**Walk-behind glazing robot with vacuum lifter**

**Who and why**
- Small glazing firms and rental yards still set heavy panes with four people and hand cups.
- One operator should fetch a pane, carry it over the site and set it in its frame.
- We are a young company. Six machines must be with pilot glaziers within nine months; then 60 a year.

**Lifting and placing**
- 420 kg close in, 150 kg at full reach, 240 kg held to the side.
- At full reach the pane is at least 1.8 m ahead of the front tyres.
- Pane centre anywhere from 1.0 to 2.9 m above the floor, with the pane plumb.
- The pane turns a full circle in its own plane and swings to face either side.
- Final sideways adjustment of at least 80 mm each way, without driving off and lining up again.

**Getting there**
- Without a pane it passes a doorway of 900 x 2,000 mm.
- No longer than 3,000 mm ready to drive, and no heavier than 950 kg.
- At least 4 km/h empty; short ramps of 6% with the full load.
- A site crane can lift it to an upper floor.

**Use**
- Building sites, outdoors, rain and dust.
- 16 hours of site work on a charge; recharged overnight from a 230 V socket.

**Safety**
- At the lowest permitted vacuum the cups hold twice the rated load (EN 13155).
- Neither a power failure nor a leak in one part of the suction system may drop the pane.
- It warns before it tips, and refuses moves that make tipping worse.

**Cost**
- Build cost up to EUR 14,000 at 60 a year.
- Tooling up to EUR 8,000 in all.

The designer's answer:

**A metre of glass in front of the wheels**

The pane sets everything. It has to reach the opening before the wheels reach the wall, so its weight always hangs ahead of the front axle. Legs under the pane would cure the tipping, but they would stand where the sill is. I therefore counterbalance: driven wheels in front, a steered twin wheel 1,148 mm behind, and steel at the tail.

With the boom level and drawn in, the cup faces are 1,014 mm ahead of the axle, so 420 kg asks 420 x 1.014 = 426 kg m, leaving out half the pane's thickness. Adding up the pieces, I estimate that the machine restores 575 kg m: a factor of 1.35, with (575 - 426) / 1.148 = 130 kg left on the rear wheels. Sixteen ballast plates hang outside the two long chassis plates and eight are welded between them. Eight counterweights of about 9 kg sit on the boom's tail, each with a hand slot.

**Long at the window, short at the door**

A fixed boom for the asked reach puts the pane 1,995 mm ahead of the axle. The tiller ends about 1,536 mm behind it, which makes 3,531 mm, and 3,000 is the limit. So the boom telescopes. One long stroke of 980 mm fails too: the wear pads at mouth and tail are 1,079 mm apart drawn in, and would end 99 mm apart. Two strokes of 600 mm keep 479 mm between the pads of the first.

The first stroke is powered. The second is pulled out by hand on two bronze rollers and pinned every 200 mm, which saves an actuator and its weight at the nose. The price is that the hand part weighs about 84 kg with the head, so it must be drawn near level. Two sprung shoes brake it, and a knob clamps it.

The tubes are S355: 100 x 5, 80 x 5 and 60 x 8 mm. With 420 kg close in, the inner one is worst off at its mouth roller, where the pane hangs 886 mm ahead: 4,120 N x 0.886 m / 22.7 cm3 = 161 MPa from the pane, and about 176 with the head's weight. Rolled tubes vary, so each 3.2 mm acetal pad lies on a shim pack made up to the tubes as measured.

**Screws instead of oil**

Hydraulic cylinders would be faster, but they leak on finished floors and need a pump and valves. I take bought 24 V screw actuators with brakes, which hold without current. At 1 degree a second the boom needs 65 s for its whole lift, and I accept that.

The telescope's actuator lies under the boom's middle, so the lift takes a pair, one on each side. Their lever falls from about 0.50 m with the boom level to 0.30 m at +50 degrees. There the 420 kg pane is 1.37 m ahead of the pivot: 4,120 x 1.37 / 0.30 / 2 = 9.4 kN each. With the boom's own weight, and panes carried part of the way out, I estimate 15.4 kN at worst, so they are rated 16 kN. That is thin and goes on the test list.

Tilting asks about 2.4 kN m with a plumb pane. At full lift the crank's lever is 0.162 m, which makes 14.8 kN from another 16 kN unit, nearly as thin a margin. The tilt runs 50 degrees each way from the boom, so the pane can be plumb from -15 to +50.

Swing and rotation are balanced enough for a hand. A ball lock pin fixes the swing every 22.5 degrees. A 12 mm plunger holds the rotation every 45: a pane gripped 50 mm off centre asks 206 N m, or 3.4 kN at 60 mm radius, which is 30 MPa in the pin. The hoses cannot wind up for ever, and a plain fixed stop would cost part of the circle. So a tooth pushes a pin along a 32-degree slot, and the frame gets 182 degrees each way.

**Wheels that also do the last few centimetres**

The axle hangs in a cradle on two chromed 34.8 mm bars in bronze bushes, and a 4 kN actuator moves it 100 mm each way. About 1,050 kg rests on the bars, so friction at 0.15 asks 1.5 kN. With the tiller at 90 degrees, the rear wheels roll along with the shift. At full shift one front wheel carries about 560 x 420 / 320 = 735 kg, hence tyres for 800 kg, to be checked by weighing.

A bought 1,000 W transaxle turns the wheels at 408 degrees a second, which is 5.0 km/h. A 6% ramp with 1,248 kg asks 735 N, and rolling at 3% another 367 N; peak torque gives 500 / 0.195 = 2,560 N. Steering is by hand on a 42CrMo4 kingpin. A ring load cell above its thrust bearing reads the load on the rear wheels. Below 110 kg the controller sounds the alarm and blocks the powered moves that add to tipping. Lifting can be one of them. From 6 degrees below level upward, a pane that hangs free comes nearer as the boom rises, so if the reading falls, the pane is still coming off its stand. If that takes the rear wheels below 110 kg, lifting has to stop, and lowering to stay free to set the pane back. The controller's rules don't do that yet: there they free lifting and block lowering, which must change before release.

**Four cups, two circuits**

At the alarm level of 60 kPa a 300 mm cup presses with 4.24 kN. With friction of 0.5, four hold 8.48 kN along a plumb pane: 2.06 times 420 kg. Cups of 250 mm would give 1.43. Each circuit has its own pump, tank and check valve, and serves two diagonally opposite cups. The release valves keep their position without current, and a 9 V battery keeps the alarm alive.

**Built sixty times a year**

Flat pieces are laser-cut, tubes are sawn, and pins are turned. Bores that must line up are finished after welding. White steel is powder-coated, and the head is zinc-plated. The shell is two halves vacuum-formed from ABS, because 120 halves a year do not pay for an injection tool; that gives a plain 3.2 mm skin without bosses, so the screw blocks are glued in. Actuators, transaxle, wheels, cups, tiller head and valves are bought.

Leads to the boom pass the left chassis plate through rubber-edged windows and have slack at the moving joints. Vacuum runs in two pipes along the boom, then in coiled hoses to the frame.

The chassis is welded first. Kingpin, ballast, cradle and wheels follow, then inverter, charger and pumps, which the boom would cover. The boom is nested on a bench and pinned to the mast; then come head, the other electrics, batteries, stabilisers, shell and tiller. To change a battery, the stabiliser is swung out, and the shell half, a strap and a side cover come off; the battery is lifted 32 mm over a lip and drawn out sideways.

**Check**

None of the changes that this list still asks for is in the model yet: it still has four cups, a ball lock pin at the swing and a hand-set pin in the last tube, and it lacks the swing's angle sensor and the weighing at the lift actuators' pins.

- 420 kg close in: I estimate a factor of 1.35 with the boom level; to be tested, together with the lift and tilt actuators.
- 150 kg at full reach: I estimate a factor of 1.40, which leaves 150 x 2.214 x 0.40 / 1.148 = 116 kg on the rear wheels, barely over the guard's 110; to be tested.
- 240 kg to the side: the cup faces are 415 mm from the middle, so the pane's centre hangs about on the wheel line, 424 mm out there, with boom in and axle centred. The guard on this limit is missed: nothing enforces it but the load chart. Before release the swing needs an angle sensor and a bolt that only the controller frees, so that nothing over 240 kg can be lifted or turned there; how to weigh the pane at the lift actuators' pins has to be worked out, because near full lift it hangs over the front axle there and the rear wheels would not feel it. The places of sensor and bolt on the head, and their leads, have to be worked out too. The swing-out stabilisers catch a lean; to be tested.
- Reach: met, 2,019 mm ahead of the tyres for 1,800 asked.
- Height: met for 150 kg, 851 to 3,234 mm with the pane plumb. The top needs both tubes out, so it is for 150 kg; with the boom drawn in, 420 kg stops at 2,314. Whether such panes must reach 2,900 too is open, and has to be asked of the buyer.
- Full circle and both sides: met, 364 degrees and 90 each way.
- Sideways adjustment: met, 100 mm each way for 80 asked.
- Doorway: met with the main bar upright, about 805 mm wide and 1,798 high, in 900 x 2,000.
- Length: met with the boom level and drawn in, about 2,550 mm with the tiller up and 2,955 with it folded level, under 3,000. With the last tube out for a full-reach pane it would be 2,550 + 600 = 3,150, so such a pane travels drawn in, and is set down at the window and gripped again.
- Mass: the specification says 740 kg, but my sum of the pieces is about 828 because of the ballast. Both are under 950; to be weighed.
- Speed: met, 5.0 km/h for 4 asked. Ramp: peak torque is enough, but rated torque gives 132 / 0.195 = 677 N of the 1,102 needed; heating, and the reserve against tipping with the pane downhill, have to be worked out, then tested.
- Crane: the estimated centre of mass, 694 mm behind the axle, lies between the lifting eyes at 50 and 800; to be tested.
- 16 hours: 2.04 kWh, of which lead-acid should give only 80%, allows 102 W on average; the day's use has to be added up, then tested. Charging: 80% of 85 Ah at 12 A takes 5.7 hours plus the tail, and a 16-hour day leaves 8; not shown until the tail is known or a larger charger chosen.
- Rain and dust: to be tested.
- Twice the load: 2.06, if friction is 0.5; to be tested on wet glass.
- Power failure: valves, tanks and brakes hold; to be tested. One circuit lost: missed. The other holds 1.03 times the load, which is hardly a reserve; to be tested. On building sites each circuit alone has to hold twice the load, so before release the frame needs eight such cups, four to a circuit: 4 x 4.24 x 0.5 = 8.48 kN, which also hangs on the test on wet glass. Their weight at the nose and their room in the doorway have to be worked out.
- Tipping guard: missed in part. It can warn when the last tube is drawn out by hand, but cannot stop it, and its rules don't yet stop the lifting of too heavy a pane off its stand; the other powered moves are to be tested. Before release the tube's pin must become a sprung bolt that the controller draws only with the boom near level and the cups empty; panes for full reach are then picked up with that tube already out, and the stop on lifting, once in the rules, guards them as they leave their stand. The bolt's room beside the coiled hose and its lead along the telescope have to be worked out.
- Cost: not costed; parts and labour have to be priced against EUR 14,000, moulds and jigs against 8,000. Hand-moved axes, laser-cut plate and the formed shell serve both aims.
- First six machines: not shown until delivery times and the changes above are planned into the nine months; bought drives and the lack of hard tooling serve the date.

Two weak spots remain. The parking brake slows the loaded machine at 10 x 32 / 0.195 / 1,248 = 1.3 m/s2, rolling adds 0.3, and I estimate that the rear wheels lift at 1.4, so travel with vacuum on is held to 1 km/h. Before release a gentler brake has to be worked out. And the head cannot tilt far enough to pick up a pane that lies flat.

design.py (build123d, millimetres) builds the pieces and their assembly, and ends with product, the parts list, where each made piece names the folder of its shop programs. Its other words: bodies: what moves as one, the first standing still; joins: how the copies of a body hold; joints: a tree, each at 0 in the pose drawn; stops: copies that meet at the end of a range; loops: pins that close a linkage; followers: pushed along until they touch; rolls: how it runs on the floor; cables: drawn only; order: each copy with the way it comes from, and how far; show: about six seconds of the product at work; along: threaded on before the wire is fixed; pushed: stays until it is moved on; yearly: how many are made in a year; spec: the ratings, loads, sizes and flows of such a product; drives: what moves each axis; tools: tool points with their payload. Part 1 of 6:

FILE: design.py
"""A walk-behind glazing robot with a four-cup vacuum frame.

x runs forward from the front axle, y to the left, z up from the floor. On the boom, x runs along it from its pivot.
"""
import functools
import math
from itertools import accumulate

from build123d import *


# ---------------------------------------------------------------- pose
BOOM_ANGLE, HEAD_ANGLE, SWING_ANGLE, STEER_ANGLE, TILLER_LEAN = 21.5, 7, -67.5, 20, 12

# ---------------------------------------------------------------- fits and common sizes
PLATE = 10  # the usual plate
PRESS, RUN, SLIP, WELD_GAP = 0.06, 0.1, 0.04, 0.15  # on the diameter
BUSH_PLAY = 0.15  # the bore loses the press of it as the bush goes in
END_PLAY, SIDE_PLAY, BEARING_GRIP, LOOSE_M6 = 0.2, 0.5, 0.02, 8  # side play: between welded plates
CLEAR = {3: 3.4, 4: 4.5, 5: 5.5, 6: 6.6, 8: 9, 10: 11, 12: 13.5, 16: 17.5}  # ISO 273
PITCH = {3: 0.5, 4: 0.7, 5: 0.8, 6: 1, 8: 1.25, 10: 1.5, 12: 1.75, 16: 2}
G14, G14_PITCH, G14_CORE, G18, G18_PITCH, G18_CORE = 13.157, 1.337, 11.8, 9.728, 0.907, 8.8  # ISO 228 pipe threads
SINK_D = 26.9  # for ISO 10642 M12
EYE_PIN, EYE_HEAD, EYE_HOLE, EYE_GAP, EYE_WIDE, EYE_R = 12.95, 18, 13, 30, 29, 22  # ISO 7379 shoulder screws in the actuators' eyes
PIVOT_PIN, PIVOT_SEAT, BUSH_LONG, BUSH_FLANGE = 25, 32, 30, 2.3
HEAD_PIN, HEAD_SEAT = 40, 46
PLUNGER_THREAD, PLUNGER_PITCH, PLUNGER_PIN, PLUNGER_STROKE, INDEX_HOLE = 20, 1.5, 12, 15, 12.2
LOCK_D, LOCK_HOLE, LOCK_WASHER, NIPPLE, GREASE_WAY, GREASE_OUT = 16, 16.5, 2.5, 6, 5, 48
EDGE_BREAK = 0.3  # on the cut edges that a hand meets
OVERRUN = 3  # from where an actuator's limit switch stops it to the hard stop

# ---------------------------------------------------------------- wheels and axles
WHEEL_R, TYRE_WIDE, TREAD_BLOCKS, TREAD_DEEP = 195, 165, 44, 6  # 16 x 6.50-8 under load
RIM_R, BEAD_R, BEAD_Z, DISC_Z = 109, 101, 58, -3
FRONT_TRACK, REAR_TRACK = 320, 120  # to the middle of each tyre
WHEEL_PCD, WHEEL_PILOT, HUB_D, HUB_FLANGE, HUB_WASHER = 100, 60, 124, 12, (33, 5)
AXLE_D, AXLE_BODY, AXLE_FILLET, AXLE_TUBE, AXLE_SHOULDER, AXLE_END, AXLE_STUD, DRIVE_WASHER = 35, 42, 1.5, 60, 263, 329, 26, 46
AXLE_SCREWS = [(x, WHEEL_R + z) for x in (-36, 36) for z in (-36, 36)]
MOTOR_AT = (-130, 185)
AXLE_KEY, STEERING_KEY, KEY_LONG, KEYWAY_DEEP = (10, 8, 5), (8, 7, 4), 56, 3.3  # DIN 6885 A: width, height, depth in the shaft
REAR_BEARINGS, BEARING_BORE, BEARING_D, BEARING_WIDE, REAR_HUB, SPINDLE_D, SPINDLE_END = (55, 108), 25, 52, 15, (50, 135), 35, 149  # 6205

# ---------------------------------------------------------------- side shift
SHIFT = 100
GUIDES, GUIDE_D, GUIDE_SEAT, GUIDE_TUBE, GUIDE_FLANGE, WIPER = [(85, 285), (-80, 325)], 35, 42, 55, 6, (42, 4)
CRADLE_Y, CRADLE_THICK, BAR_SEAT = 212, 15, 6
GUIDE_BAR_D, GUIDE_HALF = GUIDE_D - 0.2, CRADLE_Y - SHIFT - OVERRUN - GUIDE_FLANGE
CRADLE_OUTLINE = [(-62, 133, 20), (62, 133, 20), (120, 270, 20), (120, 320, 30), (-70, 360, 30), (-180, 352, 8), (-180, 280, 8)]
SHIFT_X, SHIFT_Z, SHIFT_EYES = -150, 428, (-275, 175)
SHIFT_BRACKET = [(-235, -50), (-190, -50), (-190, -253, 6), (-132, -253, 16), (-132, -291, 16), (-164, -291, 16), (-235, -235, 30)]
SHIFT_LUG = [(CRADLE_Y, 285), (CRADLE_Y, 340), (195, 362, 20), (195, 448, 19), (155, 448, 19), (155, 350, 30)]

# ---------------------------------------------------------------- chassis
FLOOR, SPINE_Y = 120, 40
SPINE_OUT = SPINE_Y + PLATE
TRAY_ENDS, TRAY_HALF, TRAY_TOP, TRAY_THICK, TRAY_BEND = (-840, -250), 226, 260, 5, 8
BULKHEADS, BULKHEAD_THICK = (-840, -571, -261), 6
LIP_TOP, LIP_Z, COVER_SCREWS = 150, 139, (-820, -600)  # beside each battery the tray's wall is only a lip, and a cover is screwed to it
COVER_OUT = TRAY_HALF + TRAY_THICK
PIVOT_X, PIVOT_Z = -1012, 1060
MAST_DEEP, MAST_WIDE, MAST_WALL, MAST_R, MAST_LEAN, MAST_OVER, MAST_BOSS = 140, 80, 6, 15, 15, 40, 45
CLIP_AT, CLIP_REACH, CLIP_HIGH, SPARE_LONG = (48, -66), 70, 32, 140  # on the mast, from the pivot
LASHING_Z, LASHING_EYE, LASHING_HOLE = -236, (44, 96), 26  # likewise
KINGPIN_X = -1148
STRIP_THICK, STRIP_WIDE, STRIP_HOLE = 3, 108, 66
TAIL_LINE = [(-1416, 445), (-1416, 657, 15), (-1170, 727, 1000), (-1010, 732)]  # undersides of the centre strips
NOSE_SCREW_Z = 462
DECK_LINE = [(-846, 714), (-605, 701)]
NOSE_LINE = [DECK_LINE[1], (-520, 694, 700), (-30, 553, 33), (60, 559, 30), (149, 503, 15), (149, 400)]
GUARD_R, GUARD_WIDE, GUARD_END, GUARD_LEAD, GUARD_FLAT, GUARD_SCREW = 172, 212, -34, 28, 28, 12
AXLE_WINDOW = [(84, 279, 84), (-212, 279, 80), (-212, FLOOR)]
CABLE_WINDOWS = {(50, 44): [(-1225, 662), (-1040, 684)], (64, 80): [(-666, 410)], (90, 170): [(-655, 585)], (100, 56): [(-400, 585)]}  # by width and height
OPEN_WINDOWS = {(124, 64): [(SHIFT_X + 28, SHIFT_Z)], (190, 130): [(-700, 235)], (110, 90): [(15, 470)]}  # for the shift actuator, and to save weight
WINDOW_R, TRIM_LIP, TRIM_SKIN = 12, 5, 1.2
NECK_Z, STOP_Z, FINGER = 425, 398, (20, 20, 37)  # steering stop
BALLAST_OUTLINE = [(-1350, 430, 10), (-925, 430, 10), (-925, 645, 10), (-1100, 645, 200), (-1250, 624, 200), (-1350, 600, 10)]
OUTER_BALLAST = [(-1235, 430, 10), (-925, 430, 10), (-925, 620, 10), (-1100, 620, 200), (-1200, 607, 20), (-1235, 575, 10)]
TAIL_BALLAST = [(-1410, 432, 10), (-1195, 432, 10), (-1195, 625, 10), (-1265, 625, 10), (-1265, 692, 10), (-1410, 650, 10)]  # between the spines
NECK_BALLAST = [(-1092, 430, 10), (-922, 430, 6), (-981, 650, 6), (-1026, 650, 10), (-1026, 538, 10), (-1092, 538, 10)]  # likewise, between head tube and mast
BALLAST_RODS, BALLAST_COUNT, OUTER_COUNT, WEIGHT_THICK = [(-1062, 480), (-985, 540)], 6, 2, 20
DECK_THICK, DECK_WIDE, DECK_LONG = 15, 120, 238
DECK_SCREWS = [(x, y) for x in (14, 224) for y in (-45, 45)]
DECK_GLANDS, DECK_SOCKET, DECK_INLET = [(x, y) for x in (34, 66) for y in (-16, 16)], (130, -19), (208, 22)
DECK_STOP, DECK_SOUNDER, DECK_GAUGE = DECK_DEVICES = (170, 0), (208, -18), (130, 19)
DEVICE_D, DEVICE_HOLE, DEVICE_PANEL, DEVICE_RECESS = 22, 22.3, 5, 36  # IEC 60947-5-1 devices clamp a panel of 1 to 6, so the deck is recessed from below
ISOLATOR_AT, ISOLATOR_HOLE, ISOLATOR_SCREWS, CLINCH_HOLE = 104, 32, 26, 5.4  # down the slope of the nose strip
KEY_SWITCH_AT, KEY_SWITCH_D, KEY_SWITCH_HOLE = 68, 12, 12.2
DRAINS, DRAIN_D = [(-535, 0), *[(x, side * y) for x, y in ((-700, 58), (-535, 75), (-275, 134)) for side in (-1, 1)]], 12  # each well of the tray has its own
SILL_MOUNTS, SILL_MOUNT_Z, TAIL_MOUNT_Z, NOSE_MOUNT_Z = (-660, -480), 238, 450, 422
TAB, TAB_HOLE, BLOCK, GLUE = (40, 44, 5), 28, (40, 40, 20), 0.1

# ---------------------------------------------------------------- stabilisers
LEG_X, LEG_Z, LEG_TILT = -305, 160, 13
ROLLER_D, ROLLER_LONG, ROLLER_AXLE = 90, 80, 20
ROLLER_END = 4 + ROLLER_LONG - 10 + 2 * END_PLAY
LEG_TUBE, LEG_ENDS, LEG_BOLT = (40, 60, 4, 8), (-407, -62), -84
LEG_BLOCK, LEG_BLOCK_ENDS = (30, 50), (-130, 20)
LEG_LOCK, LEG_POST, LEG_POST_D, LEG_RIB = (-23.2, 23.2), (23.2, 42), 16, -24
LEG_HALF, LEG_INSET = LEG_BLOCK[1] / 2 + SIDE_PLAY, (LEG_TUBE[0] - LEG_BLOCK[0]) / 2 - LEG_TUBE[2]
LEG_Y = COVER_OUT + ROLLER_D / 2 + LEG_INSET + END_PLAY

# ---------------------------------------------------------------- steering and tiller
POST_SIDE, POST_WALL, POST_R, POST_ENDS = 50, 5, 7, (160, 520)
HEAD_TUBE, HEAD_BORE, HEAD_RECESS, SEAL_D, SEAL_SEAT, SEAL_WIDE = (564, 700), 44, 10, 45, 62, 7
LOAD_CELL, CELL_PCD, CELL_RECESS, CELL_GLAND, THRUST_D, THRUST_HIGH = (79, 22), 71, 2, 52, 60, 13  # thrust bearing 51108
THRUST_Z = HEAD_TUBE[0] - LOAD_CELL[1] + CELL_RECESS - THRUST_HIGH
STEM_D, STEM_TOP, STEM_KEY, BOSS_D = 30, 768, 736, 45
LEVER_THICK = 12
ARM_TOP, ARM_THICK, ARM_INSIDE, ARM_FRONT, ARM_SCREWS = 804, 4, 50, 30, (0, -52)
ARM_WASHER, CLAMP_X, CLAMP_SCREWS, CLAMP_THICK = (13, 37, 3), -117, (767, 786), 15
SPACER_AT, SPACER_D = (-44, 755), 10
TILLER_LEAD, TIES, TIE_BAND, TIE_TURN = 5, (728, 742), (4.8, 1.2), 50  # the lead is tied to the steering boss, so far right of its back
LEAD_R, WRAP_Z, WRAP_BEND = (BOSS_D + TILLER_LEAD) / 2, 707, 18
ARM_SIDE = [(-298, ARM_TOP, 8), (-278, 693, 6), (ARM_FRONT, 756, 6), (ARM_FRONT, ARM_TOP)]  # a channel of three welded plates
TILLER_AT, TILLER_SIDE, TILLER_WALL, TILLER_R, TILLER_HOLE, TILLER_ENDS = (-274, 777), 45, 3, 6, 12.2, (-50, 320)
TILLER_HEAD_AT, TILLER_SCREW, HORN_Z = 268, 296, 100
# Sections of the tiller head, up its post: height, middle, depth, width
TILLER_SECTIONS = [(0, 0, 76, 72), (60, 12, 88, 84), (130, 22, 90, 110), (190, 32, 92, 112), (228, 34, 80, 104)]
GRIP_PATH, GRIP_D = [(34, 92, 180), (24, 135, 178), (-6, 174, 138), (-18, 158, 72), (-10, 95, 38), (0, 48, 32)], 30

# ---------------------------------------------------------------- boom
BOOM_Z = 158  # the tubes' axis over the pivot
OUTER, MIDDLE, INNER = (100, 5, 10), (80, 5, 10), (60, 8, 12)  # side, wall, corner
OUTER_ENDS, MIDDLE_ENDS, INNER_ENDS = (-70, 1085), (-70 + OVERRUN, 1175), (-50, 1345)
BOOM_TOP, BOOM_UNDER = BOOM_Z + OUTER[0] / 2, BOOM_Z - OUTER[0] / 2
TELESCOPE, EXTENSION = 600, 600
PAD, PAD_R, PAD_THICK, PAD_PITCH, PEG_D, PEG_HIGH, PEG_LEAD = 50, 4, 3.2, 28, 10, 5, 0.6
SHIM = 1.5  # EN 10219 tubes leave a gap of 3.5 to 6.3, so the pack behind each pad is made up from 0 to 3, to leave 0.3 of play
CAGE, CAGE_THICK, MOUTH_PAD, PAD_RIM, MOUTH_PAD_X = (63, 58), 2, 40, 3, -38  # from a tube's mouth
PAD_SCREW, PAD_SCREW_X, PAD_SCREW_Y = (8, 12, 5.5, 4), -11, (10, 22)  # ISO 4028: thread, length, dog's size and length. On top they stand close, between the pipes
STOP_BLOCK, STOP_SCREW, STOP_BOSS, STOP_X, STOP_CLEAR = (40, 30, 3), (16, 20, 12, 4), (25, 8), 1104, 0.6
SHOE_X, SHOE_HOLE, SHOE_LONG = 90, 25, 14
SPRING_WIRE, SPRING_D, SPRING_COILS, SPRING_FREE, SPRING_FITTED = 3.5, 22, 6.5, 57, MIDDLE[0] - 2 * (MIDDLE[1] + SHOE_LONG)  # 32 N/mm
BOOM_ROLLER, MOUTH_ROLLER_X, TAIL_ROLLER_X = (46, 28), 1140, -24  # the inner tube runs on them, and their pins are placed to suit the tubes as measured
MOUTH_WINDOW, TAIL_WINDOW, TAIL_WINDOW_X, ROLLER_PIN_SEAT = (48, 29, 4), (64, 29, 4), -31, 13.04  # the tail's window is open to the tube's end
LOCK_X, LOCK_STEP = 1102, 200
CLIPS, CLIP_Y, CLIP_DROP = (400, 700, 1000), 33, 8  # for the tilt drive's lead
CHEEK_OUTLINE = [(-70, -46, 15), (12, -70, 25), (60, -22, 60), (216, 106, 10), (250, 198, 4), (-70, 198)]
WEIGHT_FRONT, WEIGHT_COUNT = -80, 4
WEIGHT_OUTLINE = [(WEIGHT_FRONT - 2, 206, 4), (-345, 206, 10), (-343, 64, 20), (-236, -58, 20)]  # its lower rear edge keeps a finger's 25 from the tiller arm at full lift
WEIGHT_CORNER, WEIGHT_RELIEF = [(WEIGHT_FRONT - 2, -58, 8)], [(-142, -58, 10), (WEIGHT_FRONT - 2, 22, 10)]
WEIGHT_BARS, BAR_D, HAND_SLOT = [(-149, 90), (-295, 90)], 25, (-195, 166, 110, 34)
BAR_WELD, TAIL_KNOB = 33, (-172, WEIGHT_OUTLINE[0][1])
WEIGHT_HALF = WEIGHT_THICK * (WEIGHT_COUNT + 0.5)
LIFT_Y, LIFT_FOOT, LIFT_TOP = 90, (-535, 320), (503, 168)
LIFT_PAD, SADDLE_WIDE, SADDLE_BEND = (48, 61, 25), 56, 20
LIFT_PIN, LIFT_SEAT, ROD_PIN = 50, 7.5, (6, -45)  # the shoulder of a lift pin enters its pad
EYES, EYE_THICK, EYE_HIGH, EYE_BASE = (212, 962), 15, 124, 84
PIPE_D, PIPE_WALL, PIPE_Y, PIPE_Z, PIPE_START, PIPE_END = 12, 1.5, 22, 221, 110, 1095
PIPE_BEND_X, PIPE_BEND, PIPE_BEND_R, PIPE_RISE = 982, 33, 30, 45
GAUGE_BLOCK, GAUGE_BLOCK_X, COUPLING_LONG, PENDANT_AT = (50, 80, 26), 40, 64, (-1050, 1127)
PENDANT_HALF, PENDANT_THICK, BUTTON_AT, RELEASE_WELL = 72, 24, (7, -50), (14, 5)
TELESCOPE_Z, TELESCOPE_EYES = 60, (187, 1002)
STRAP_OUTLINE = [(980, 38, 21), (1140, 38, 20), (1170, 90, 10), (1170, 118), (1095, 118), (1095, 82, 8), (980, 82, 21)]

# ---------------------------------------------------------------- head
TILT_AT, TILT_FOOT = (1481, 168), (736, -12)
CRANK_AT = (20, -235)  # to suit a stock actuator
FLAG, FLAG_SCREW = (48, 22, 5), 40
NOSE_Y, KNUCKLE_Y, EYE_BOSS = 40, 27.5, (32, 25)
NOSE_OUTLINE = [(696, -53, 39), (1150, -46, 60), (1490, 98, 40), (1552, 228, 50), (1185, 204, 10), (1185, 100, 20), (1130, 44, 30), (696, 27, 39)]
NOSE_SPACER = (160, 34)
SWING_AT, SWING_BOSS, SWING_BOSS_D = (130, 12), (-36, 68), 70  # the boss's ends, from the arm's axis
ARM_TUBE, COLLAR_D, COLLAR_FILLET = (60, 6, 9), 80, 1.2
YOKE_THICK, YOKE_BACK, YOKE_R, WEB_X, INDEX_LEVER, SWING_LOCK_GRIP, SWING_KEEPER = 15, -75, 36, -37, 20, 40, 50
INDEX_R, INDEX_PLATE_R, INDEX_THICK, SWING_STEP, ROTATION_STEP = 80, 98, 8, 22.5, 45
DOWEL, DOWEL_R, DOWEL_DEEP, NOTCH_SPARE = (5, 12), 14, 7, 1.5
DISC_X, DISC_R, NOTCH_R, FRAME_HUB, FRAME_HUB_LONG, CAP_D, CAP_THICK = 230, 68, 60, 80, 86, 84, 12  # along the swing arm
TOOTH_ANGLE, TOOTH_R, TOOTH_WIDE, TOOTH_FILLET = ROTATION_STEP / 2, 84, 20, 4  # the disc's stop tooth, between two notches, behind the main bar
SLIDER_R, SLIDER_SWING, SLIDER_SLOT, LUG_EAR = 79, 32, 13.3, (96, 44, 17)  # the stop pin slides so many degrees, opposite the tooth; the ear's reach, half width and corner
SLIDER_LONG, SLIDER_WASHER = 16, (13, 35, 5)  # the stop pin's shoulder, and its DIN 6340 washer
BAR_X, MAIN_BAR, MAIN_HALF = 286, (50, 3, 6), 554
CROSS_ARM, CROSS_LONG, CROSS_Y = (40, 3, 6), 690, 286
BAR_SLEEVE, BAR_SLEEVE_LONG, ARM_SLEEVE, ARM_SLEEVE_LONG = (60, 4, 8), 84, (50, 4, 8), 70
CROSS_X = BAR_X + MAIN_BAR[0] / 2 + BAR_SLEEVE[1] + CROSS_ARM[0] / 2
CUP_D, CUP_X, CUP_Z, CUP_OFFSET, CUP_LUG, CUP_PORT = 300, 415, 198, 44, 8, 70
CUP_SEAT = CROSS_X + CROSS_ARM[0] / 2 + ARM_SLEEVE[1] + CUP_LUG
BAR_STATIONS, ARM_STATIONS, STATION_D, KNOB_BOSS, RIVET_NUT = (CROSS_Y, 380, 475), (CUP_Z, 240, 280), 6, (16, 8), (7, 11, 1)  # holes for the knobs' points
TEE_Y, TEE_SCREW, CUP_RIVETS, CUP_TURNS, SLEEVE_PLAY = 138, 14, 20, (190, -45, 220, 265), 1
STOP_INSET = 22  # a screw near each end of the bar and the arms keeps the sleeves on

# ---------------------------------------------------------------- actuators: shortest length between the eyes, and the tube's end
GLAND_Z = -50
LIFT_UNIT, TELESCOPE_UNIT, TILT_UNIT, SHIFT_UNIT = (767, 690), (815, 783), (575, 543), (350, 318)
CASE_START, CASE_WIDE, CASE_OVER, CASE_UNDER, ROD_D, TUBE_SIDE = 28, 68, 30, 105, 30, 42
LARGE_CASE, SMALL_CASE = (88, 230), (68, 160)  # where the gear case and the motor end
COVER_DEEP, SEAM, CASE_SCREWS = 22, 1, (-2, -72)

# ---------------------------------------------------------------- under the shell, all
BATTERY, BATTERY_X, STRAP_X, STRAP_THICK, STRAP_WIDE = (260, 168, 211), -702.5, -750, 4, 40
BATTERY_PAD, BATTERY_GAP = (120, 20, 2), 1.5  # foam, squeezed by a quarter
STRAP_SCREWS = (FLOOR + BATTERY[2] + 30, 240)
DRIVERS, DRIVER_HOLES = [(-360 + 48 * k, 505) for k in range(5)], [(0, -33), (0, 33)]
BOX_AT, BOX, BOX_HOLES = (-810, 550), (170, 120, 44), [(-94, 0), (94, 0)]
BOARD, BOARD_THICK, BOARD_HOLES, BOARD_OVER = (140, 100), 1.6, [(x, y) for x in (-65, 65) for y in (-45, 45)], 11
ENTRY_D, ENTRY_Z, PLUG_ROW = 8, 30, 40
# Each lead has a plug on the board and an entry of its own in the box: its place along the box, and 1 at the top or -1 at the bottom
PLUGS = {"tiller": (-51, 1), "load cell": (-36, 1), "pendant": (-16, 1), "stop": (2, 1), "sounder": (13, 1), "circuit 1": (29, 1), "circuit 2": (47, 1),
         "alarm battery": (-56, -1), "minus": (-46, -1), "plus": (-36, -1), "pump 1": (-4, -1), "pump 2": (14, -1), "contactor": (30, -1), "drivers": (41, -1), "inverter": (53, -1)}
ALARM_AT, ALARM_BATTERY, HOLDER_WALL = (-860, 412), (48.5, 26.5, 17.5), 3  # IEC 6LR61 block
LID_SCREWS = [(x, y) for x in (-78, 78) for y in (-53, 53)]
INVERTER_AT, INVERTER_HOLES = (-385, 205), [(x, y) for x in (-82, 82) for y in (-62, 62)]
CONTACTOR_AT, FUSE_AT, SMALL_HOLES = (-325, 340), (-325, 420), [(-40, 0), (40, 0)]
BRANCH_AT, EARTH_AT, LUG_THICK, LUG_BARREL, LUG_LONG = (-425, 310), (-735, 675), 0.8, 5, 18
CHARGER_AT, CHARGER_HOLES = (-430, 175), [(-112, 0), (112, 0)]
PUMPS, PUMP_FEET, MOUNT_HIGH = [(-428, -92), (-428, -178)], [(x, y) for x in (-52, 52) for y in (-30, 30)], 15
TANKS, TANK_D, TANK_HIGH = [(-305, -93), (-305, -175)], 76, 300
MANIFOLDS, MANIFOLD, MANIFOLD_BORE, MANIFOLD_PORTS, MANIFOLD_HOLES = [(-800, 520), (-800, 600)], (100, 40, 32), 5, (-22, 22), [(-40, -13), (40, -13)]

# ---------------------------------------------------------------- helpers
TO_RIGHT, TO_LEFT, TO_FRONT, TO_REAR, TO_FLOOR = Rot(90, 0, 0), Rot(-90, 0, 0), Rot(0, 90, 0), Rot(0, -90, 0), Rot(180, 0, 0)
ACROSS = Plane.YZ.location  # a flat piece whose x and y lie along y and z
BASE = (Align.CENTER, Align.CENTER, Align.MIN)
SIDES = (-1, 1)  # right, left


def sin(angle):
    return math.sin(math.radians(angle))


def cos(angle):
    return math.cos(math.radians(angle))


def tan(angle):
    return math.tan(math.radians(angle))


def slope(a, b):
    return math.degrees(math.atan2(b[1] - a[1], b[0] - a[0]))


def line_through(corners, closed=False):
    """Straights through corners (x, y); a third number rounds that corner."""
    points, edges, stops = [Vector(*corner[:2]) for corner in corners], [], []
    for k, corner in enumerate(corners):
        here = points[k]
        if len(corner) < 3 or not closed and k in (0, len(corners) - 1):
            stops.append((here, None, here))
            continue
        back, on = (points[k - 1] - here).normalized(), (points[(k + 1) % len(points)] - here).normalized()
        half = back.get_angle(on) / 2
        reach = corner[2] / tan(half)
        stops.append((here + back * reach, here + (back + on).normalized() * (corner[2] / sin(half) - corner[2]), here + on * reach))
    for k, (start, middle, end) in enumerate(stops):
        if middle is not None:
            edges.append(Edge.make_three_point_arc(start, middle, end))
        if (closed or k + 1 < len(stops)) and (end - stops[(k + 1) % len(stops)][0]).length > 1e-4:
            edges.append(Edge.make_line(end, stops[(k + 1) % len(stops)][0]))
    return edges


def outline(corners):
    face = Face(Wire(line_through(corners, closed=True)))
    return face if face.normal_at().Z > 0 else -face


def half_section(corners):
    """Half the section of a round piece, as (radius, z)."""
    return Plane.XZ * outline(corners)


def strip_section(corners, thickness):
    """The section of bent sheet that lies left of the line through corners."""
    points = [Vector(*corner[:2]) for corner in corners]
    ways = [(b - a).normalized() for a, b in zip(points, points[1:])]
    other = []
    for corner, point, before, after in zip(corners, points, ways[:1] + ways, ways + ways[-1:]):
        moved = point + Vector(-before.Y - after.Y, before.X + after.X) * (thickness / (1 + before.dot(after)))
        other.append((moved.X, moved.Y, *(r - math.copysign(thickness, before.cross(after).Z) for r in corner[2:])))
    return outline([*corners, *other[::-1]])


def box_section(wide, high, wall, radius):
    with BuildSketch() as section:
        RectangleRounded(wide, high, radius)
        RectangleRounded(wide - 2 * wall, high - 2 * wall, radius - wall, mode=Mode.SUBTRACT)
    return section.sketch


def square_section(side, wall, radius):
    return box_section(side, side, wall, radius)


def rounded_rectangle(long, wide, radius):
    return outline([(x * long / 2, y * wide / 2, radius) for x, y in ((-1, -1), (1, -1), (1, 1), (-1, 1))])


def rims(part, axis):
    """The edges round the faces that stand square to an axis."""
    return [edge for face in part.faces().filter_by(axis) for edge in face.outer_wire().edges()]


def outward(side):
    return TO_LEFT if side > 0 else TO_RIGHT


def shifted(origin, places):
    return [(origin[0] + x, origin[1] + y) for x, y in places]


def on_slope(start, toward, distance=0, over=0):
    """A place on a sloping line of the side view, with x along the line and z square to it."""
    return Pos(start[0], 0, start[1]) * Rot(0, -slope(start, toward), 0) * Pos(distance, 0, over)


# ---------------------------------------------------------------- shell
SHELL_WALL, SHELL_SEAM = 3.2, 51
# Ribs of the left half from tail to nose: seam x, z; shoulder x, y, z; crown; depth of the top panel; waist z; tuck under the waist; rounding along the body
SHELL_RIBS = [
    (-1280, 696, -1424, 10, 648, 0, 0, 480, 0, 0),
    (-1245, 712, -1384, 170, 612, 10, 0, 470, 0, 50),
    (-1130, 730, -1150, 245, 606, 24, 0, 460, 0, 200),
    (-990, 736, -985, 258, 604, 28, 0, 450, 0, 36),
    (-950, 730, -870, 266, 598, 28, 10, 440, 0, 36),
    (-650, 718, -650, 280, 574, 30, 10, 415, 14, 220),
    (-400, 674, -420, 284, 534, 24, 10, 365, 26, 160),
    (-110, 584, -270, 280, 500, 12, 10, 335, 26, 32),
    (-30, 554, -215, 278, 494, 4, 0, 320, 0, 32),
    (15, 558, -50, 280, 484, 10, 0, 320, 0, 40),
    (35, 562, 72, 278, 466, 6, 0, 320, 0, 45),
    (55, 558, 158, 10, 482, 0, 0, 320, 0, 0)]
PANEL_EDGES = (0.44, 0.51, 0.87, 0.94)  # the top panel's rim and floor, as shares of the way from seam to shoulder
SILL_Y, SILL_TOP, SHELL_FOOT = 282, 270, 200
CORNER_BLENDS, SHELL_NET = (0, 20, 20, 20, 20, 32, 40, 22, 20, 0), (8, 13, 54)
FLARE, FLARE_RADII = 26, (270, 335)
FENDER_X = -20
HEM = [(-1414, 442), (-1075, 436), (-908, 353), (-820, 217), (-228, 240), (-20, 442), (72, 424), (152, 400)]
LIFT_SLOT, SLOT_R = [(-666, 760), (-666, 676), (-472, 641), (-472, 760)], 12


def eased(points, knots, blends, t):
    """The place at t on a polygon through points at knots, whose corners are blended over the given lengths."""
    rates = [[(q - p) / (t1 - t0) for p, q in zip(a, b)] for a, b, t0, t1 in zip(points, points[1:], knots, knots[1:])]
    place = [p + rate * t for p, rate in zip(points[0], rates[0])]
    for before, after, knot, blend in zip(rates, rates[1:], knots[1:], blends[1:]):
        turn = max(t - knot, 0) + max(blend - abs(t - knot), 0) ** 3 / (6 * blend ** 2)
        place = [p + (b - a) * turn for p, a, b in zip(place, before, after)]
    return place


def shell_rib(seam_x, seam_z, x, y, z, crown, panel, waist, tuck, _):
    """Corners of one rib: seam, the panel's rim and floor, shoulder, waist, tuck and sill."""
    seam, shoulder = Vector(seam_x, -20, seam_z), Vector(x, y, z)
    top = [seam + (shoulder - seam) * t + Vector(0, 0, crown * 4 * t * (1 - t) - sunk) for t, sunk in zip(PANEL_EDGES, (0, panel, panel, 0))]
    sill = SILL_Y if panel else y
    return [tuple(p) for p in (seam, *top, shoulder, (x, y + 4 * bool(tuck), waist), (x, y - tuck, SILL_TOP + 24), (x, sill, SILL_TOP), (x, sill, SHELL_FOOT))]


RIB_CORNERS = [shell_rib(*row) for row in SHELL_RIBS]
RIB_STATIONS = [0, *accumulate(sum(map(math.dist, a, b)) / len(a) for a, b in zip(RIB_CORNERS, RIB_CORNERS[1:]))]
CORNER_STATIONS = [0, *accumulate(math.dist(a, b) for a, b in zip(RIB_CORNERS[6], RIB_CORNERS[6][1:]))]


@functools.cache
def shell_corners(along):
    return [eased(line, RIB_STATIONS, [row[-1] for row in SHELL_RIBS], along) for line in zip(*RIB_CORNERS)]


def shell_point(along, down):
    """A point of the left half's skin; the fender swells round the front wheel."""
    x, y, z = eased(shell_corners(along), CORNER_STATIONS, CORNER_BLENDS, down)
    t = min(max((FLARE_RADII[1] - math.hypot(min(x - FENDER_X, 0), max(z - WHEEL_R, 0))) / (FLARE_RADII[1] - FLARE_RADII[0]), 0), 1)
    return Vector(x, y + FLARE * t * t * (3 - 2 * t) * y / SILL_Y, z)


def shell_under(along, down, depth):
    point = shell_point(along, down)
    return point + (shell_point(along, down + 0.01) - point).cross(shell_point(along + 0.01, down) - point).normalized() * depth if depth else point


def shell_line(along, depth):
    marks = SHELL_NET[2]
    return Edge.make_spline([shell_under(along, CORNER_STATIONS[-1] * k / marks, depth) for k in range(marks + 1)], parameters=list(range(marks + 1)))


def shell_skin(depth):
    """The skin, or what lies so deep under it: a row of faces lofted through its ribs."""
    bays, ribs, _ = SHELL_NET
    lines = [Wire([shell_line(RIB_STATIONS[-1] * i / (bays * ribs), depth)]) for i in range(bays * ribs + 1)]
    return [Shell.make_loft(lines[bay * ribs:(bay + 1) * ribs + 1]).face() for bay in range(bays)]


def between(outer, inner):
    """The solid between two rows of faces."""
    rims = [[edge for face in faces for edge in face.edges()] for faces in (outer, inner)]
    free = [(a, b) for a, b in zip(*rims) if sum((a @ 0.5 - other @ 0.5).length < 0.1 for other in rims[0]) == 1]
    return Solid(Shell([*outer, *inner, *(Face.make_surface_from_curves(a, b) for a, b in free)])).fix()


def shell_hem():
    """The lower edge from tail to nose: rear arch, sill and front arch."""
    return [Edge.make_line(*HEM[:2]), Edge.make_three_point_arc(*HEM[1:4]), Edge.make_line(*HEM[3:5]), Edge.make_three_point_arc(*HEM[4:7]), Edge.make_line(*HEM[6:])]


@functools.cache
def make_left_shell():
    with BuildPart() as shell:
        add(between(shell_skin(0), shell_skin(SHELL_WALL)))
        with BuildSketch(Plane.XZ.offset(-SHELL_SEAM)) as side:
            with BuildLine():
                add(shell_hem())
                Polyline(HEM[-1], (HEM[-1][0], LIFT_SLOT[0][1]), *LIFT_SLOT[::-1], (HEM[0][0], LIFT_SLOT[0][1]), HEM[0])
            make_face()
            fillet([v for v in side.vertices() if any(math.dist((v.X, v.Y), p) < 1 for p in LIFT_SLOT[1:3])], SLOT_R)
        extrude(amount=-300, mode=Mode.INTERSECT)
    return shell.part


def make_right_shell():
    with BuildPart() as shell:
        add(mirror(make_left_shell(), Plane.XZ, mode=Mode.PRIVATE))
    return shell.part


BLOCK_HOLE = SILL_Y - SHELL_WALL - GLUE - TRAY_HALF - TAB_HOLE


def make_shell_block():
    """Glued inside the shell at x = 0, and screwed to a tab of the chassis from below."""
    with BuildPart() as block:
        Box(*BLOCK, align=(Align.MIN, Align.CENTER, Align.MIN))
        with Locations((BLOCK_HOLE, 0)):
            Hole(6 / 2)
    return block.part


def make_shell_tab():
    with BuildPart() as tab:
        extrude(outline([(-TAB[0] / 2, -TAB_HOLE), (TAB[0] / 2, -TAB_HOLE), (TAB[0] / 2, TAB[1] - TAB_HOLE, 12), (-TAB[0] / 2, TAB[1] - TAB_HOLE, 12)]), TAB[2])
        Hole(LOOSE_M6 / 2)
    return tab.part


def shell_mounts():
    """x, y, z of each screw on the left, and the way that its block points from the wall."""
    inset, swell = SHELL_WALL + GLUE + BLOCK_HOLE, 1 + FLARE / SILL_Y
    mounts = [(x, SILL_Y - inset, SILL_MOUNT_Z, -90) for x in SILL_MOUNTS]
    for (a, b), z, wider, way in ((SHELL_RIBS[:2], TAIL_MOUNT_Z, 1, 1), (SHELL_RIBS[:-3:-1], NOSE_MOUNT_Z, swell, -1)):
        sweep, y = math.degrees(math.atan2(b[2] - a[2], (b[3] - a[3]) * wider)), SPINE_OUT + TAB_HOLE
        mounts.append((a[2] + (y - a[3] * wider) * tan(sweep) + way * inset / cos(sweep), y, z, 90 - 90 * way - sweep))
    return mounts


# ---------------------------------------------------------------- chassis
TAIL_CROWN, TAIL_R = line_through(TAIL_LINE)[3].arc_center, TAIL_LINE[2][2]
TAIL_HOLE_AT = Pos(TAIL_CROWN.X, 0, TAIL_CROWN.Y) * Rot(0, math.degrees(math.asin((KINGPIN_X - TAIL_CROWN.X) / TAIL_R)), 0) * Pos(0, 0, TAIL_R)
DECK = on_slope(*DECK_LINE)
ISOLATOR, KEY_SWITCH = (on_slope(*NOSE_LINE[1:3], distance, STRIP_THICK) for distance in (ISOLATOR_AT, KEY_SWITCH_AT))
NOSE_SCREW = Pos(NOSE_LINE[-1][0] + STRIP_THICK, 0, NOSE_SCREW_Z) * TO_FRONT
GUARD_TIP = Pos(0, 0, WHEEL_R) * Rot(0, 90 - GUARD_END, 0) * Pos(0, 0, GUARD_R)
GUARD_SCREWS = [GUARD_TIP * Pos(GUARD_SCREW, side * (SPINE_Y + PLATE / 2), STRIP_THICK) for side in SIDES]
SPINE_TAPS = {
    -1: {5: [p for at in MANIFOLDS for p in shifted(at, MANIFOLD_HOLES)] + [(STRAP_X, STRAP_SCREWS[0])]},
    1: {4: [p for at in DRIVERS for p in shifted(at, DRIVER_HOLES)], 6: shifted(INVERTER_AT, INVERTER_HOLES),
        5: shifted(BOX_AT, BOX_HOLES) + [p for at in (CONTACTOR_AT, FUSE_AT, BRANCH_AT, ALARM_AT) for p in shifted(at, SMALL_HOLES)] + [EARTH_AT, (STRAP_X, STRAP_SCREWS[0])]}}


def guard_line(lead, tail):
    """Corners of the line on which the nose guard lies: over the axle, round it and back under it."""
    third = (90 - GUARD_END) / 2
    knees = [(GUARD_R / cos(third / 2) * cos(90 - third * k), WHEEL_R + GUARD_R / cos(third / 2) * sin(90 - third * k), GUARD_R) for k in (0.5, 1.5)]
    tip = (GUARD_TIP * Pos(tail, 0, 0)).position
    return [(-lead, WHEEL_R + GUARD_R), *knees, (tip.X, tip.Z)]


def mast_back(z):
    return PIVOT_X + (PIVOT_Z - z) * tan(MAST_LEAN) - MAST_DEEP / 2 / cos(MAST_LEAN)


def spine_outline():
    mouth, stop = GUARD_LEAD + 12, KINGPIN_X + FINGER[0] / 2 + END_PLAY
    jaw = guard_line(mouth, GUARD_FLAT - 4)
    return outline([*TAIL_LINE, DECK_LINE[0], *NOSE_LINE, (-mouth, NOSE_LINE[-1][1], 12), (*jaw[0], 4), *jaw[1:], (AXLE_WINDOW[0][0], 90, 10), *AXLE_WINDOW,
                    (mast_back(FLOOR) - 10, FLOOR), (mast_back(NECK_Z) - 10, NECK_Z, 40), (stop + 55, NECK_Z, 10), (stop + 30, STOP_Z, 6), (stop, STOP_Z), (stop, NECK_Z, 5), (TAIL_LINE[0][0] + 20, NECK_Z, 10)])


def make_spine(side):
    """One of the two plates that run the whole length, and carry steering head, mast, lift actuators and guide tubes."""
    flat = TO_RIGHT.inverse()
    with BuildPart() as spine:
        extrude(spine_outline(), PLATE)
        chamfer(rims(spine, Axis.Z), EDGE_BREAK)
        with BuildSketch():
            for size, places in (CABLE_WINDOWS | OPEN_WINDOWS).items():
                with Locations(*places):
                    RectangleRounded(*size, WINDOW_R)
            with Locations(*GUIDES):
                Circle((GUIDE_TUBE + WELD_GAP) / 2)
            with Locations(*BALLAST_RODS):
                Circle(CLEAR[16] / 2)
        extrude(amount=PLATE, mode=Mode.SUBTRACT)
        for thread, places in SPINE_TAPS[side].items():
            with Locations(*places):
                Hole(thread / 2)
        edge_screws = [DECK * Pos(x, 0, 0) for x, y in DECK_SCREWS if y > 0] + [GUARD_TIP * Pos(GUARD_SCREW, 0, 0)]
        with Locations(*[Pos(0, 0, PLATE / 2) * flat * place for place in edge_screws]):
            add(tapped_hole(5, 12), mode=Mode.SUBTRACT)
    return spine.part


def tapped_hole(thread, deep, pitch=None):
    """What drill and tap take out of a blind hole whose mouth is at z = 0."""
    pitch = pitch or PITCH[thread]
    core, bottom = (thread - pitch) / 2, deep + 3 * pitch
    with BuildPart() as hole:
        revolve(half_section([(0, 1), (thread / 2, 1), (thread / 2, -deep), (core, -deep), (core, -bottom), (0, -bottom - core / tan(59))]), Axis.Z)
    return hole.part


def make_right_spine():
    return make_spine(-1)


def make_left_spine():
    return make_spine(1)


TRAY_LINE = [(-TRAY_HALF + TRAY_THICK, TRAY_TOP), (-TRAY_HALF + TRAY_THICK, FLOOR, TRAY_BEND), (TRAY_HALF - TRAY_THICK, FLOOR, TRAY_BEND), (TRAY_HALF - TRAY_THICK, TRAY_TOP)]


def make_tray():
    with BuildPart() as tray:
        extrude(Plane.YZ.offset(TRAY_ENDS[0]) * strip_section(TRAY_LINE[::-1], TRAY_THICK), TRAY_ENDS[1] - TRAY_ENDS[0])
        with Locations(Plane.XY.offset(FLOOR)):
            for size, places in ((4, [p for at in PUMPS for p in shifted(at, PUMP_FEET)]), (CLEAR[8], TANKS), (5, shifted(CHARGER_AT, CHARGER_HOLES))):
                with Locations(*places):
                    Hole(size / 2, TRAY_THICK)
        with Locations(*[Pos(x, y, FLOOR - TRAY_THICK) * TO_FLOOR for x, y in DRAINS]):
            CounterSinkHole(DRAIN_D / 2, DRAIN_D / 2 + EDGE_BREAK, TRAY_THICK, counter_sink_angle=90)
        with Locations((BULKHEADS[1], 0, LIP_TOP)):
            Box(BULKHEADS[1] - TRAY_ENDS[0], 2 * TRAY_HALF, TRAY_TOP - LIP_TOP, align=(Align.MAX, Align.CENTER, Align.MIN), mode=Mode.SUBTRACT)
        cut_faces = tray.faces().filter_by(Axis.X) + tray.faces().filter_by(Axis.Z).filter_by_position(Axis.Z, LIP_TOP - 1, TRAY_TOP + 1)
        chamfer([edge for edge in cut_faces.edges() if edge.length > TRAY_THICK + 1], EDGE_BREAK)
        with Locations(*[Pos(x, 0, LIP_Z) * TO_LEFT for x in COVER_SCREWS]):
            Hole(5 / 2)
    return tray.part


def make_battery_cover():
    """It comes off with the strap; the battery is then lifted over the lip and drawn out sideways. A shell tab is welded into its slot."""
    rear, front, foot = TRAY_ENDS[0], BULKHEADS[1] - 2, FLOOR + TRAY_BEND
    with BuildPart() as cover:
        with BuildSketch():
            add(outline([(rear, foot, 4), (front, foot, 4), (front, TRAY_TOP, 4), (rear, TRAY_TOP, 4)]))
            with Locations((SILL_MOUNTS[0], SILL_MOUNT_Z - TAB[2] / 2)):
                Rectangle(TAB[0] + WELD_GAP, TAB[2] + WELD_GAP, mode=Mode.SUBTRACT)
        extrude(amount=TRAY_THICK)
        with Locations(*[(x, LIP_Z) for x in COVER_SCREWS]):
            Hole(CLEAR[6] / 2)
        with Locations((STRAP_X, STRAP_SCREWS[1])):
            Hole(5 / 2)
    return cover.part


def make_bulkhead():
    inside = TRAY_HALF - TRAY_THICK
    with BuildPart() as bulkhead:
        extrude(outline([(SPINE_OUT, FLOOR), (inside, FLOOR, TRAY_BEND + 1), (inside, TRAY_TOP - 5), (SPINE_OUT, TRAY_TOP - 5)]), BULKHEAD_THICK)
    return bulkhead.part


MAST_LONG = (PIVOT_Z - FLOOR) / cos(MAST_LEAN)


def make_mast():
    """Along z, with the boom's pivot at the origin."""
    with BuildPart() as mast:
        extrude(Pos(0, 0, MAST_OVER) * box_section(MAST_DEEP, MAST_WIDE, MAST_WALL, MAST_R), -MAST_LONG - MAST_DEEP)
        split(bisect_by=Plane((0, 0, -MAST_LONG), z_dir=(sin(MAST_LEAN), 0, cos(MAST_LEAN))))
        with Locations(TO_LEFT):
            Hole((MAST_BOSS + WELD_GAP) / 2)
        with Locations(Pos(CLIP_AT[0], -MAST_WIDE / 2, CLIP_AT[1]) * TO_RIGHT):
            Hole(6 / 2, MAST_WALL)
    return mast.part


def make_mast_cap():
    with BuildPart() as cap:
        with BuildSketch():
            RectangleRounded(MAST_DEEP - MAST_WALL, MAST_WIDE - MAST_WALL, MAST_R - MAST_WALL / 2)
        extrude(amount=TAB[2])
    return cap.part


def make_lashing_eye():
    """Stands on the mast's back, which is x = 0."""
    reach, half = LASHING_EYE[0], LASHING_EYE[1] / 2
    with BuildPart() as eye:
        extrude(outline([(0, half), (-reach, 0, 22), (-reach, -half, 22), (0, -half)]), PLATE)
        with Locations((-reach / 2, -half / 2 + 2)):
            Hole(LASHING_HOLE / 2)
    return eye.part


def bush_housing(outside, seat, half):
    """Half the section of a tube that takes a bush in each end."""
    end = [(seat / 2, half - 1), (seat / 2 + 0.6, half), (outside / 2 - 1, half), (outside / 2, half - 1)]
    return half_section(end + [(r, -z) for r, z in end[::-1]])


def make_mast_boss():
    with BuildPart() as boss:
        revolve(bush_housing(MAST_BOSS, PIVOT_SEAT, OUTER[0] / 2 - BUSH_FLANGE - SIDE_PLAY), Axis.Z)
    return boss.part


GUIDE_NIPPLE = Pos(0, 0, 66) * TO_LEFT * Pos(0, 0, GUIDE_TUBE / 2)

def make_guide_tube():
    with BuildPart() as tube:
        revolve(bush_housing(GUIDE_TUBE, GUIDE_SEAT, GUIDE_HALF), Axis.Z)
        with Locations(GUIDE_NIPPLE):
            Hole(NIPPLE / 2, GUIDE_TUBE / 4)
    return tube.part


def flanged_bush(bore, seat, flange, mouth=None):
    """Half the section of a bronze bush; its flange lies on z = 0, and mouth leads from the flange's face to the bore."""
    inside, outside, deep = bore / 2, (seat + PRESS) / 2, 2 - BUSH_LONG
    mouth = mouth or [(inside + 1, BUSH_FLANGE), (inside, BUSH_FLANGE - 1)]
    return half_section([(inside, deep + 0.5), (inside + 0.5, deep), (outside - 0.5, deep), (outside, deep + 1.5), (outside, 0), (flange / 2, 0), (flange / 2, mouth[0][1]), *mouth])


def make_pivot_bush():
    with BuildPart() as bush:
        revolve(flanged_bush(PIVOT_PIN, PIVOT_SEAT, 44), Axis.Z)
    return bush.part


def make_guide_bush():
    """Its flange holds a wiper ring."""
    seat, floor = WIPER[0] / 2, GUIDE_FLANGE - WIPER[1]
    with BuildPart() as bush:
        revolve(flanged_bush(GUIDE_D, GUIDE_SEAT, 50, [(seat + 0.5, GUIDE_FLANGE), (seat, GUIDE_FLANGE - 0.5), (seat, floor), (GUIDE_D / 2, floor)]), Axis.Z)
    return bush.part


def make_head_bush():
    with BuildPart() as bush:
        revolve(flanged_bush(HEAD_PIN, HEAD_SEAT, 54), Axis.Z)
    return bush.part


CELL_SCREWS = [(CELL_PCD / 2 * cos(angle), CELL_PCD / 2 * sin(angle)) for angle in (60, 180, 300)]
HEAD_HALF = (HEAD_TUBE[1] - HEAD_TUBE[0]) / 2


def make_head_tube():
    """A bush lies in each end, under the seal at the top and over the load cell's spigot at the foot."""
    floor, seat, recess = HEAD_HALF - HEAD_RECESS, HEAD_SEAT / 2, SEAL_SEAT / 2
    end = [(HEAD_BORE / 2, floor - BUSH_LONG), (seat, floor - BUSH_LONG), (seat, floor - 1), (seat + 0.6, floor), (recess, floor), (recess, HEAD_HALF - 1.5), (recess + 0.8, HEAD_HALF), (SPINE_Y - 1, HEAD_HALF), (SPINE_Y, HEAD_HALF - 1)]
    with BuildPart() as tube:
        revolve(half_section(end + [(r, -z) for r, z in end[::-1]]), Axis.Z)
        with Locations(*[Pos(x, y, -HEAD_HALF) * TO_FLOOR for x, y in CELL_SCREWS]):
            add(tapped_hole(4, 10), mode=Mode.SUBTRACT)
    return tube.part


def make_tail_strip():
    with BuildPart() as strip:
        extrude(Plane.XZ * strip_section(TAIL_LINE, STRIP_THICK), STRIP_WIDE / 2, both=True)
        chamfer(rims(strip, Axis.Y) + rims(strip, Axis.Z), EDGE_BREAK)
        with Locations(TAIL_HOLE_AT):
            Hole(STRIP_HOLE / 2, 20)
    return strip.part


def make_strip_grommet():
    """A rubber channel round the hole in the tail strip."""
    with BuildPart() as grommet:
        add(TAIL_HOLE_AT * Pos(0, 0, -2 * TRIM_SKIN) * make_ring(STRIP_HOLE - 2 * TRIM_SKIN, STRIP_HOLE + 2 * TRIM_LIP, STRIP_THICK + 3 * TRIM_SKIN))
        add(make_tail_strip(), mode=Mode.SUBTRACT)
    return grommet.part


def make_nose_strip():
    with BuildPart() as strip:
        extrude(Plane.XZ * strip_section(NOSE_LINE, STRIP_THICK), STRIP_WIDE / 2, both=True)
        chamfer(rims(strip, Axis.Y) + rims(strip, Axis.Z), EDGE_BREAK)
        with Locations(ISOLATOR):
            Hole(ISOLATOR_HOLE / 2, 10)
            with Locations((0, -ISOLATOR_SCREWS), (0, ISOLATOR_SCREWS)):
                Hole(CLINCH_HOLE / 2, 10)
        with Locations(KEY_SWITCH):
            Hole(KEY_SWITCH_HOLE / 2, 10)
        with Locations(NOSE_SCREW):
            Hole(5 / 2, 10)
    return strip.part


def make_nose_guard():
    with BuildPart() as guard:
        extrude(Plane.XZ * strip_section(guard_line(GUARD_LEAD, GUARD_FLAT), STRIP_THICK), GUARD_WIDE / 2, both=True)
        with Locations(*GUARD_SCREWS):
            Hole(CLEAR[6] / 2, 10)
    return guard.part


def make_guard_cheek():
    """Closes a side of the guard; it is open to the rear round the front guide tube and the axle."""
    (x, z), clear, window = GUIDES[0], GUIDE_TUBE / 2 + 2, AXLE_WINDOW[0][0]
    with BuildPart() as cheek:
        extrude(outline([*guard_line(GUARD_LEAD, GUARD_FLAT), (window, 90, 10), (window, z - clear, 4), (x + clear, z - clear, clear - 6), (x + clear, z + clear, clear - 6), (-GUARD_LEAD, z + clear, 10)]), STRIP_THICK)
    return cheek.part


def make_deck_panel():
    with BuildPart() as panel:
        with BuildSketch():
            RectangleRounded(DECK_LONG, DECK_WIDE, 8, align=(Align.MIN, Align.CENTER))
        extrude(amount=DECK_THICK)
        for size, places in ((CLEAR[5], DECK_SCREWS), (20, [*DECK_GLANDS, DECK_SOCKET, DECK_INLET]), (DEVICE_HOLE, DECK_DEVICES)):
            with Locations(*places):
                Hole(size / 2)
        with BuildSketch():
            with Locations(*DECK_DEVICES):
                Circle(DEVICE_RECESS / 2)
        extrude(amount=DECK_THICK - DEVICE_PANEL, mode=Mode.SUBTRACT)
    return panel.part


def make_ballast_plate(corners=BALLAST_OUTLINE):
    with BuildPart() as plate:
        extrude(outline(corners), WEIGHT_THICK)
        with Locations(*BALLAST_RODS):
            Hole(CLEAR[16] / 2)
    return plate.part


def make_outer_ballast():
    return make_ballast_plate(OUTER_BALLAST)


def make_neck_ballast():
    return make_ballast_plate(NECK_BALLAST)


def make_tail_ballast():
    with BuildPart() as plate:
        extrude(outline(TAIL_BALLAST), WEIGHT_THICK)
    return plate.part


def make_lift_pad():
    """Takes the shoulder and the thread of a lift actuator's pin; one lies on each spine and on each side of the boom."""
    half, long = LIFT_PAD[0] / 2, LIFT_PAD[1]
    with BuildPart() as pad:
        extrude(outline([(-half, -half, half), (half, -half, half), (half, long), (-half, long)]), LIFT_PAD[2])
        with Locations((0, 0, LIFT_PAD[2])):
            CounterBoreHole(10 / 2, EYE_HOLE / 2, LIFT_SEAT)
    return pad.part


def make_lift_stanchion():
    """Its back is welded to the middle bulkhead, which takes the thrust off the tray's floor."""
    down, back = FLOOR - LIFT_FOOT[1], BULKHEADS[1] + BULKHEAD_THICK - LIFT_FOOT[0]
    with BuildPart() as stanchion:
        extrude(outline([(back, down), (30, down), (EYE_R, EYE_R, EYE_R - 2), (-EYE_R, EYE_R, EYE_R - 2), (back, TRAY_TOP - LIFT_FOOT[1])]), PLATE)
        Hole(EYE_HOLE / 2)
    return stanchion.part


STRAP_LINE = [(SPINE_OUT, STRAP_SCREWS[0] + 14), (SPINE_OUT, FLOOR + BATTERY[2], 2 * STRAP_THICK), (COVER_OUT, FLOOR + BATTERY[2], STRAP_THICK), (COVER_OUT, STRAP_SCREWS[1] - 14)]


def make_battery_strap():
    with BuildPart() as strap:
        extrude(Plane.YZ * strip_section(STRAP_LINE, STRAP_THICK), STRAP_WIDE / 2, both=True)
        with Locations(Pos(0, SPINE_OUT, STRAP_SCREWS[0]) * TO_LEFT, Pos(0, COVER_OUT, STRAP_SCREWS[1]) * TO_LEFT):
            Hole(CLEAR[6] / 2, 2 * STRAP_THICK)
    return strap.part


# ---------------------------------------------------------------- side shift and drive axle
def make_shift_bracket():
    with BuildPart() as bracket:
        extrude(outline(SHIFT_BRACKET), PLATE)
        with Locations((SHIFT_X, SHIFT_EYES[0])):
            Hole(EYE_HOLE / 2)
    return bracket.part


def make_shift_lug():
    with BuildPart() as lug:
        extrude(outline(SHIFT_LUG), PLATE)
        with Locations((SHIFT_EYES[1], SHIFT_Z)):
            Hole(EYE_HOLE / 2)
    return lug.part


def make_cradle_plate(side):
    """The guide bars sit in seats in its inner face."""
    outer, inner = (Pos(0, 0, CRADLE_THICK), TO_FLOOR)[::-side]
    with BuildPart() as plate:
        extrude(outline(CRADLE_OUTLINE), CRADLE_THICK)
        with Locations((0, WHEEL_R)):
            Hole((AXLE_TUBE + 0.5) / 2)
        with Locations(*AXLE_SCREWS):
            Hole(CLEAR[10] / 2)
        with Locations(*[Pos(guide) * outer for guide in GUIDES]):
            CounterSinkHole(CLEAR[12] / 2, SINK_D / 2, counter_sink_angle=90)
        with Locations(*[Pos(guide) * inner for guide in GUIDES]):
            Hole(GUIDE_D / 2, BAR_SEAT)
    return plate.part


def make_right_cradle_plate():
    return make_cradle_plate(-1)


def make_left_cradle_plate():
    return make_cradle_plate(1)


GUIDE_END = CRADLE_Y + BAR_SEAT


def make_guide_bar():
    with BuildPart() as bar:
        Cylinder(GUIDE_BAR_D / 2, 2 * GUIDE_END)
        with Locations(Pos(0, 0, GUIDE_END), Pos(0, 0, -GUIDE_END) * TO_FLOOR):
            add(tapped_hole(12, 26), mode=Mode.SUBTRACT)
    return bar.part
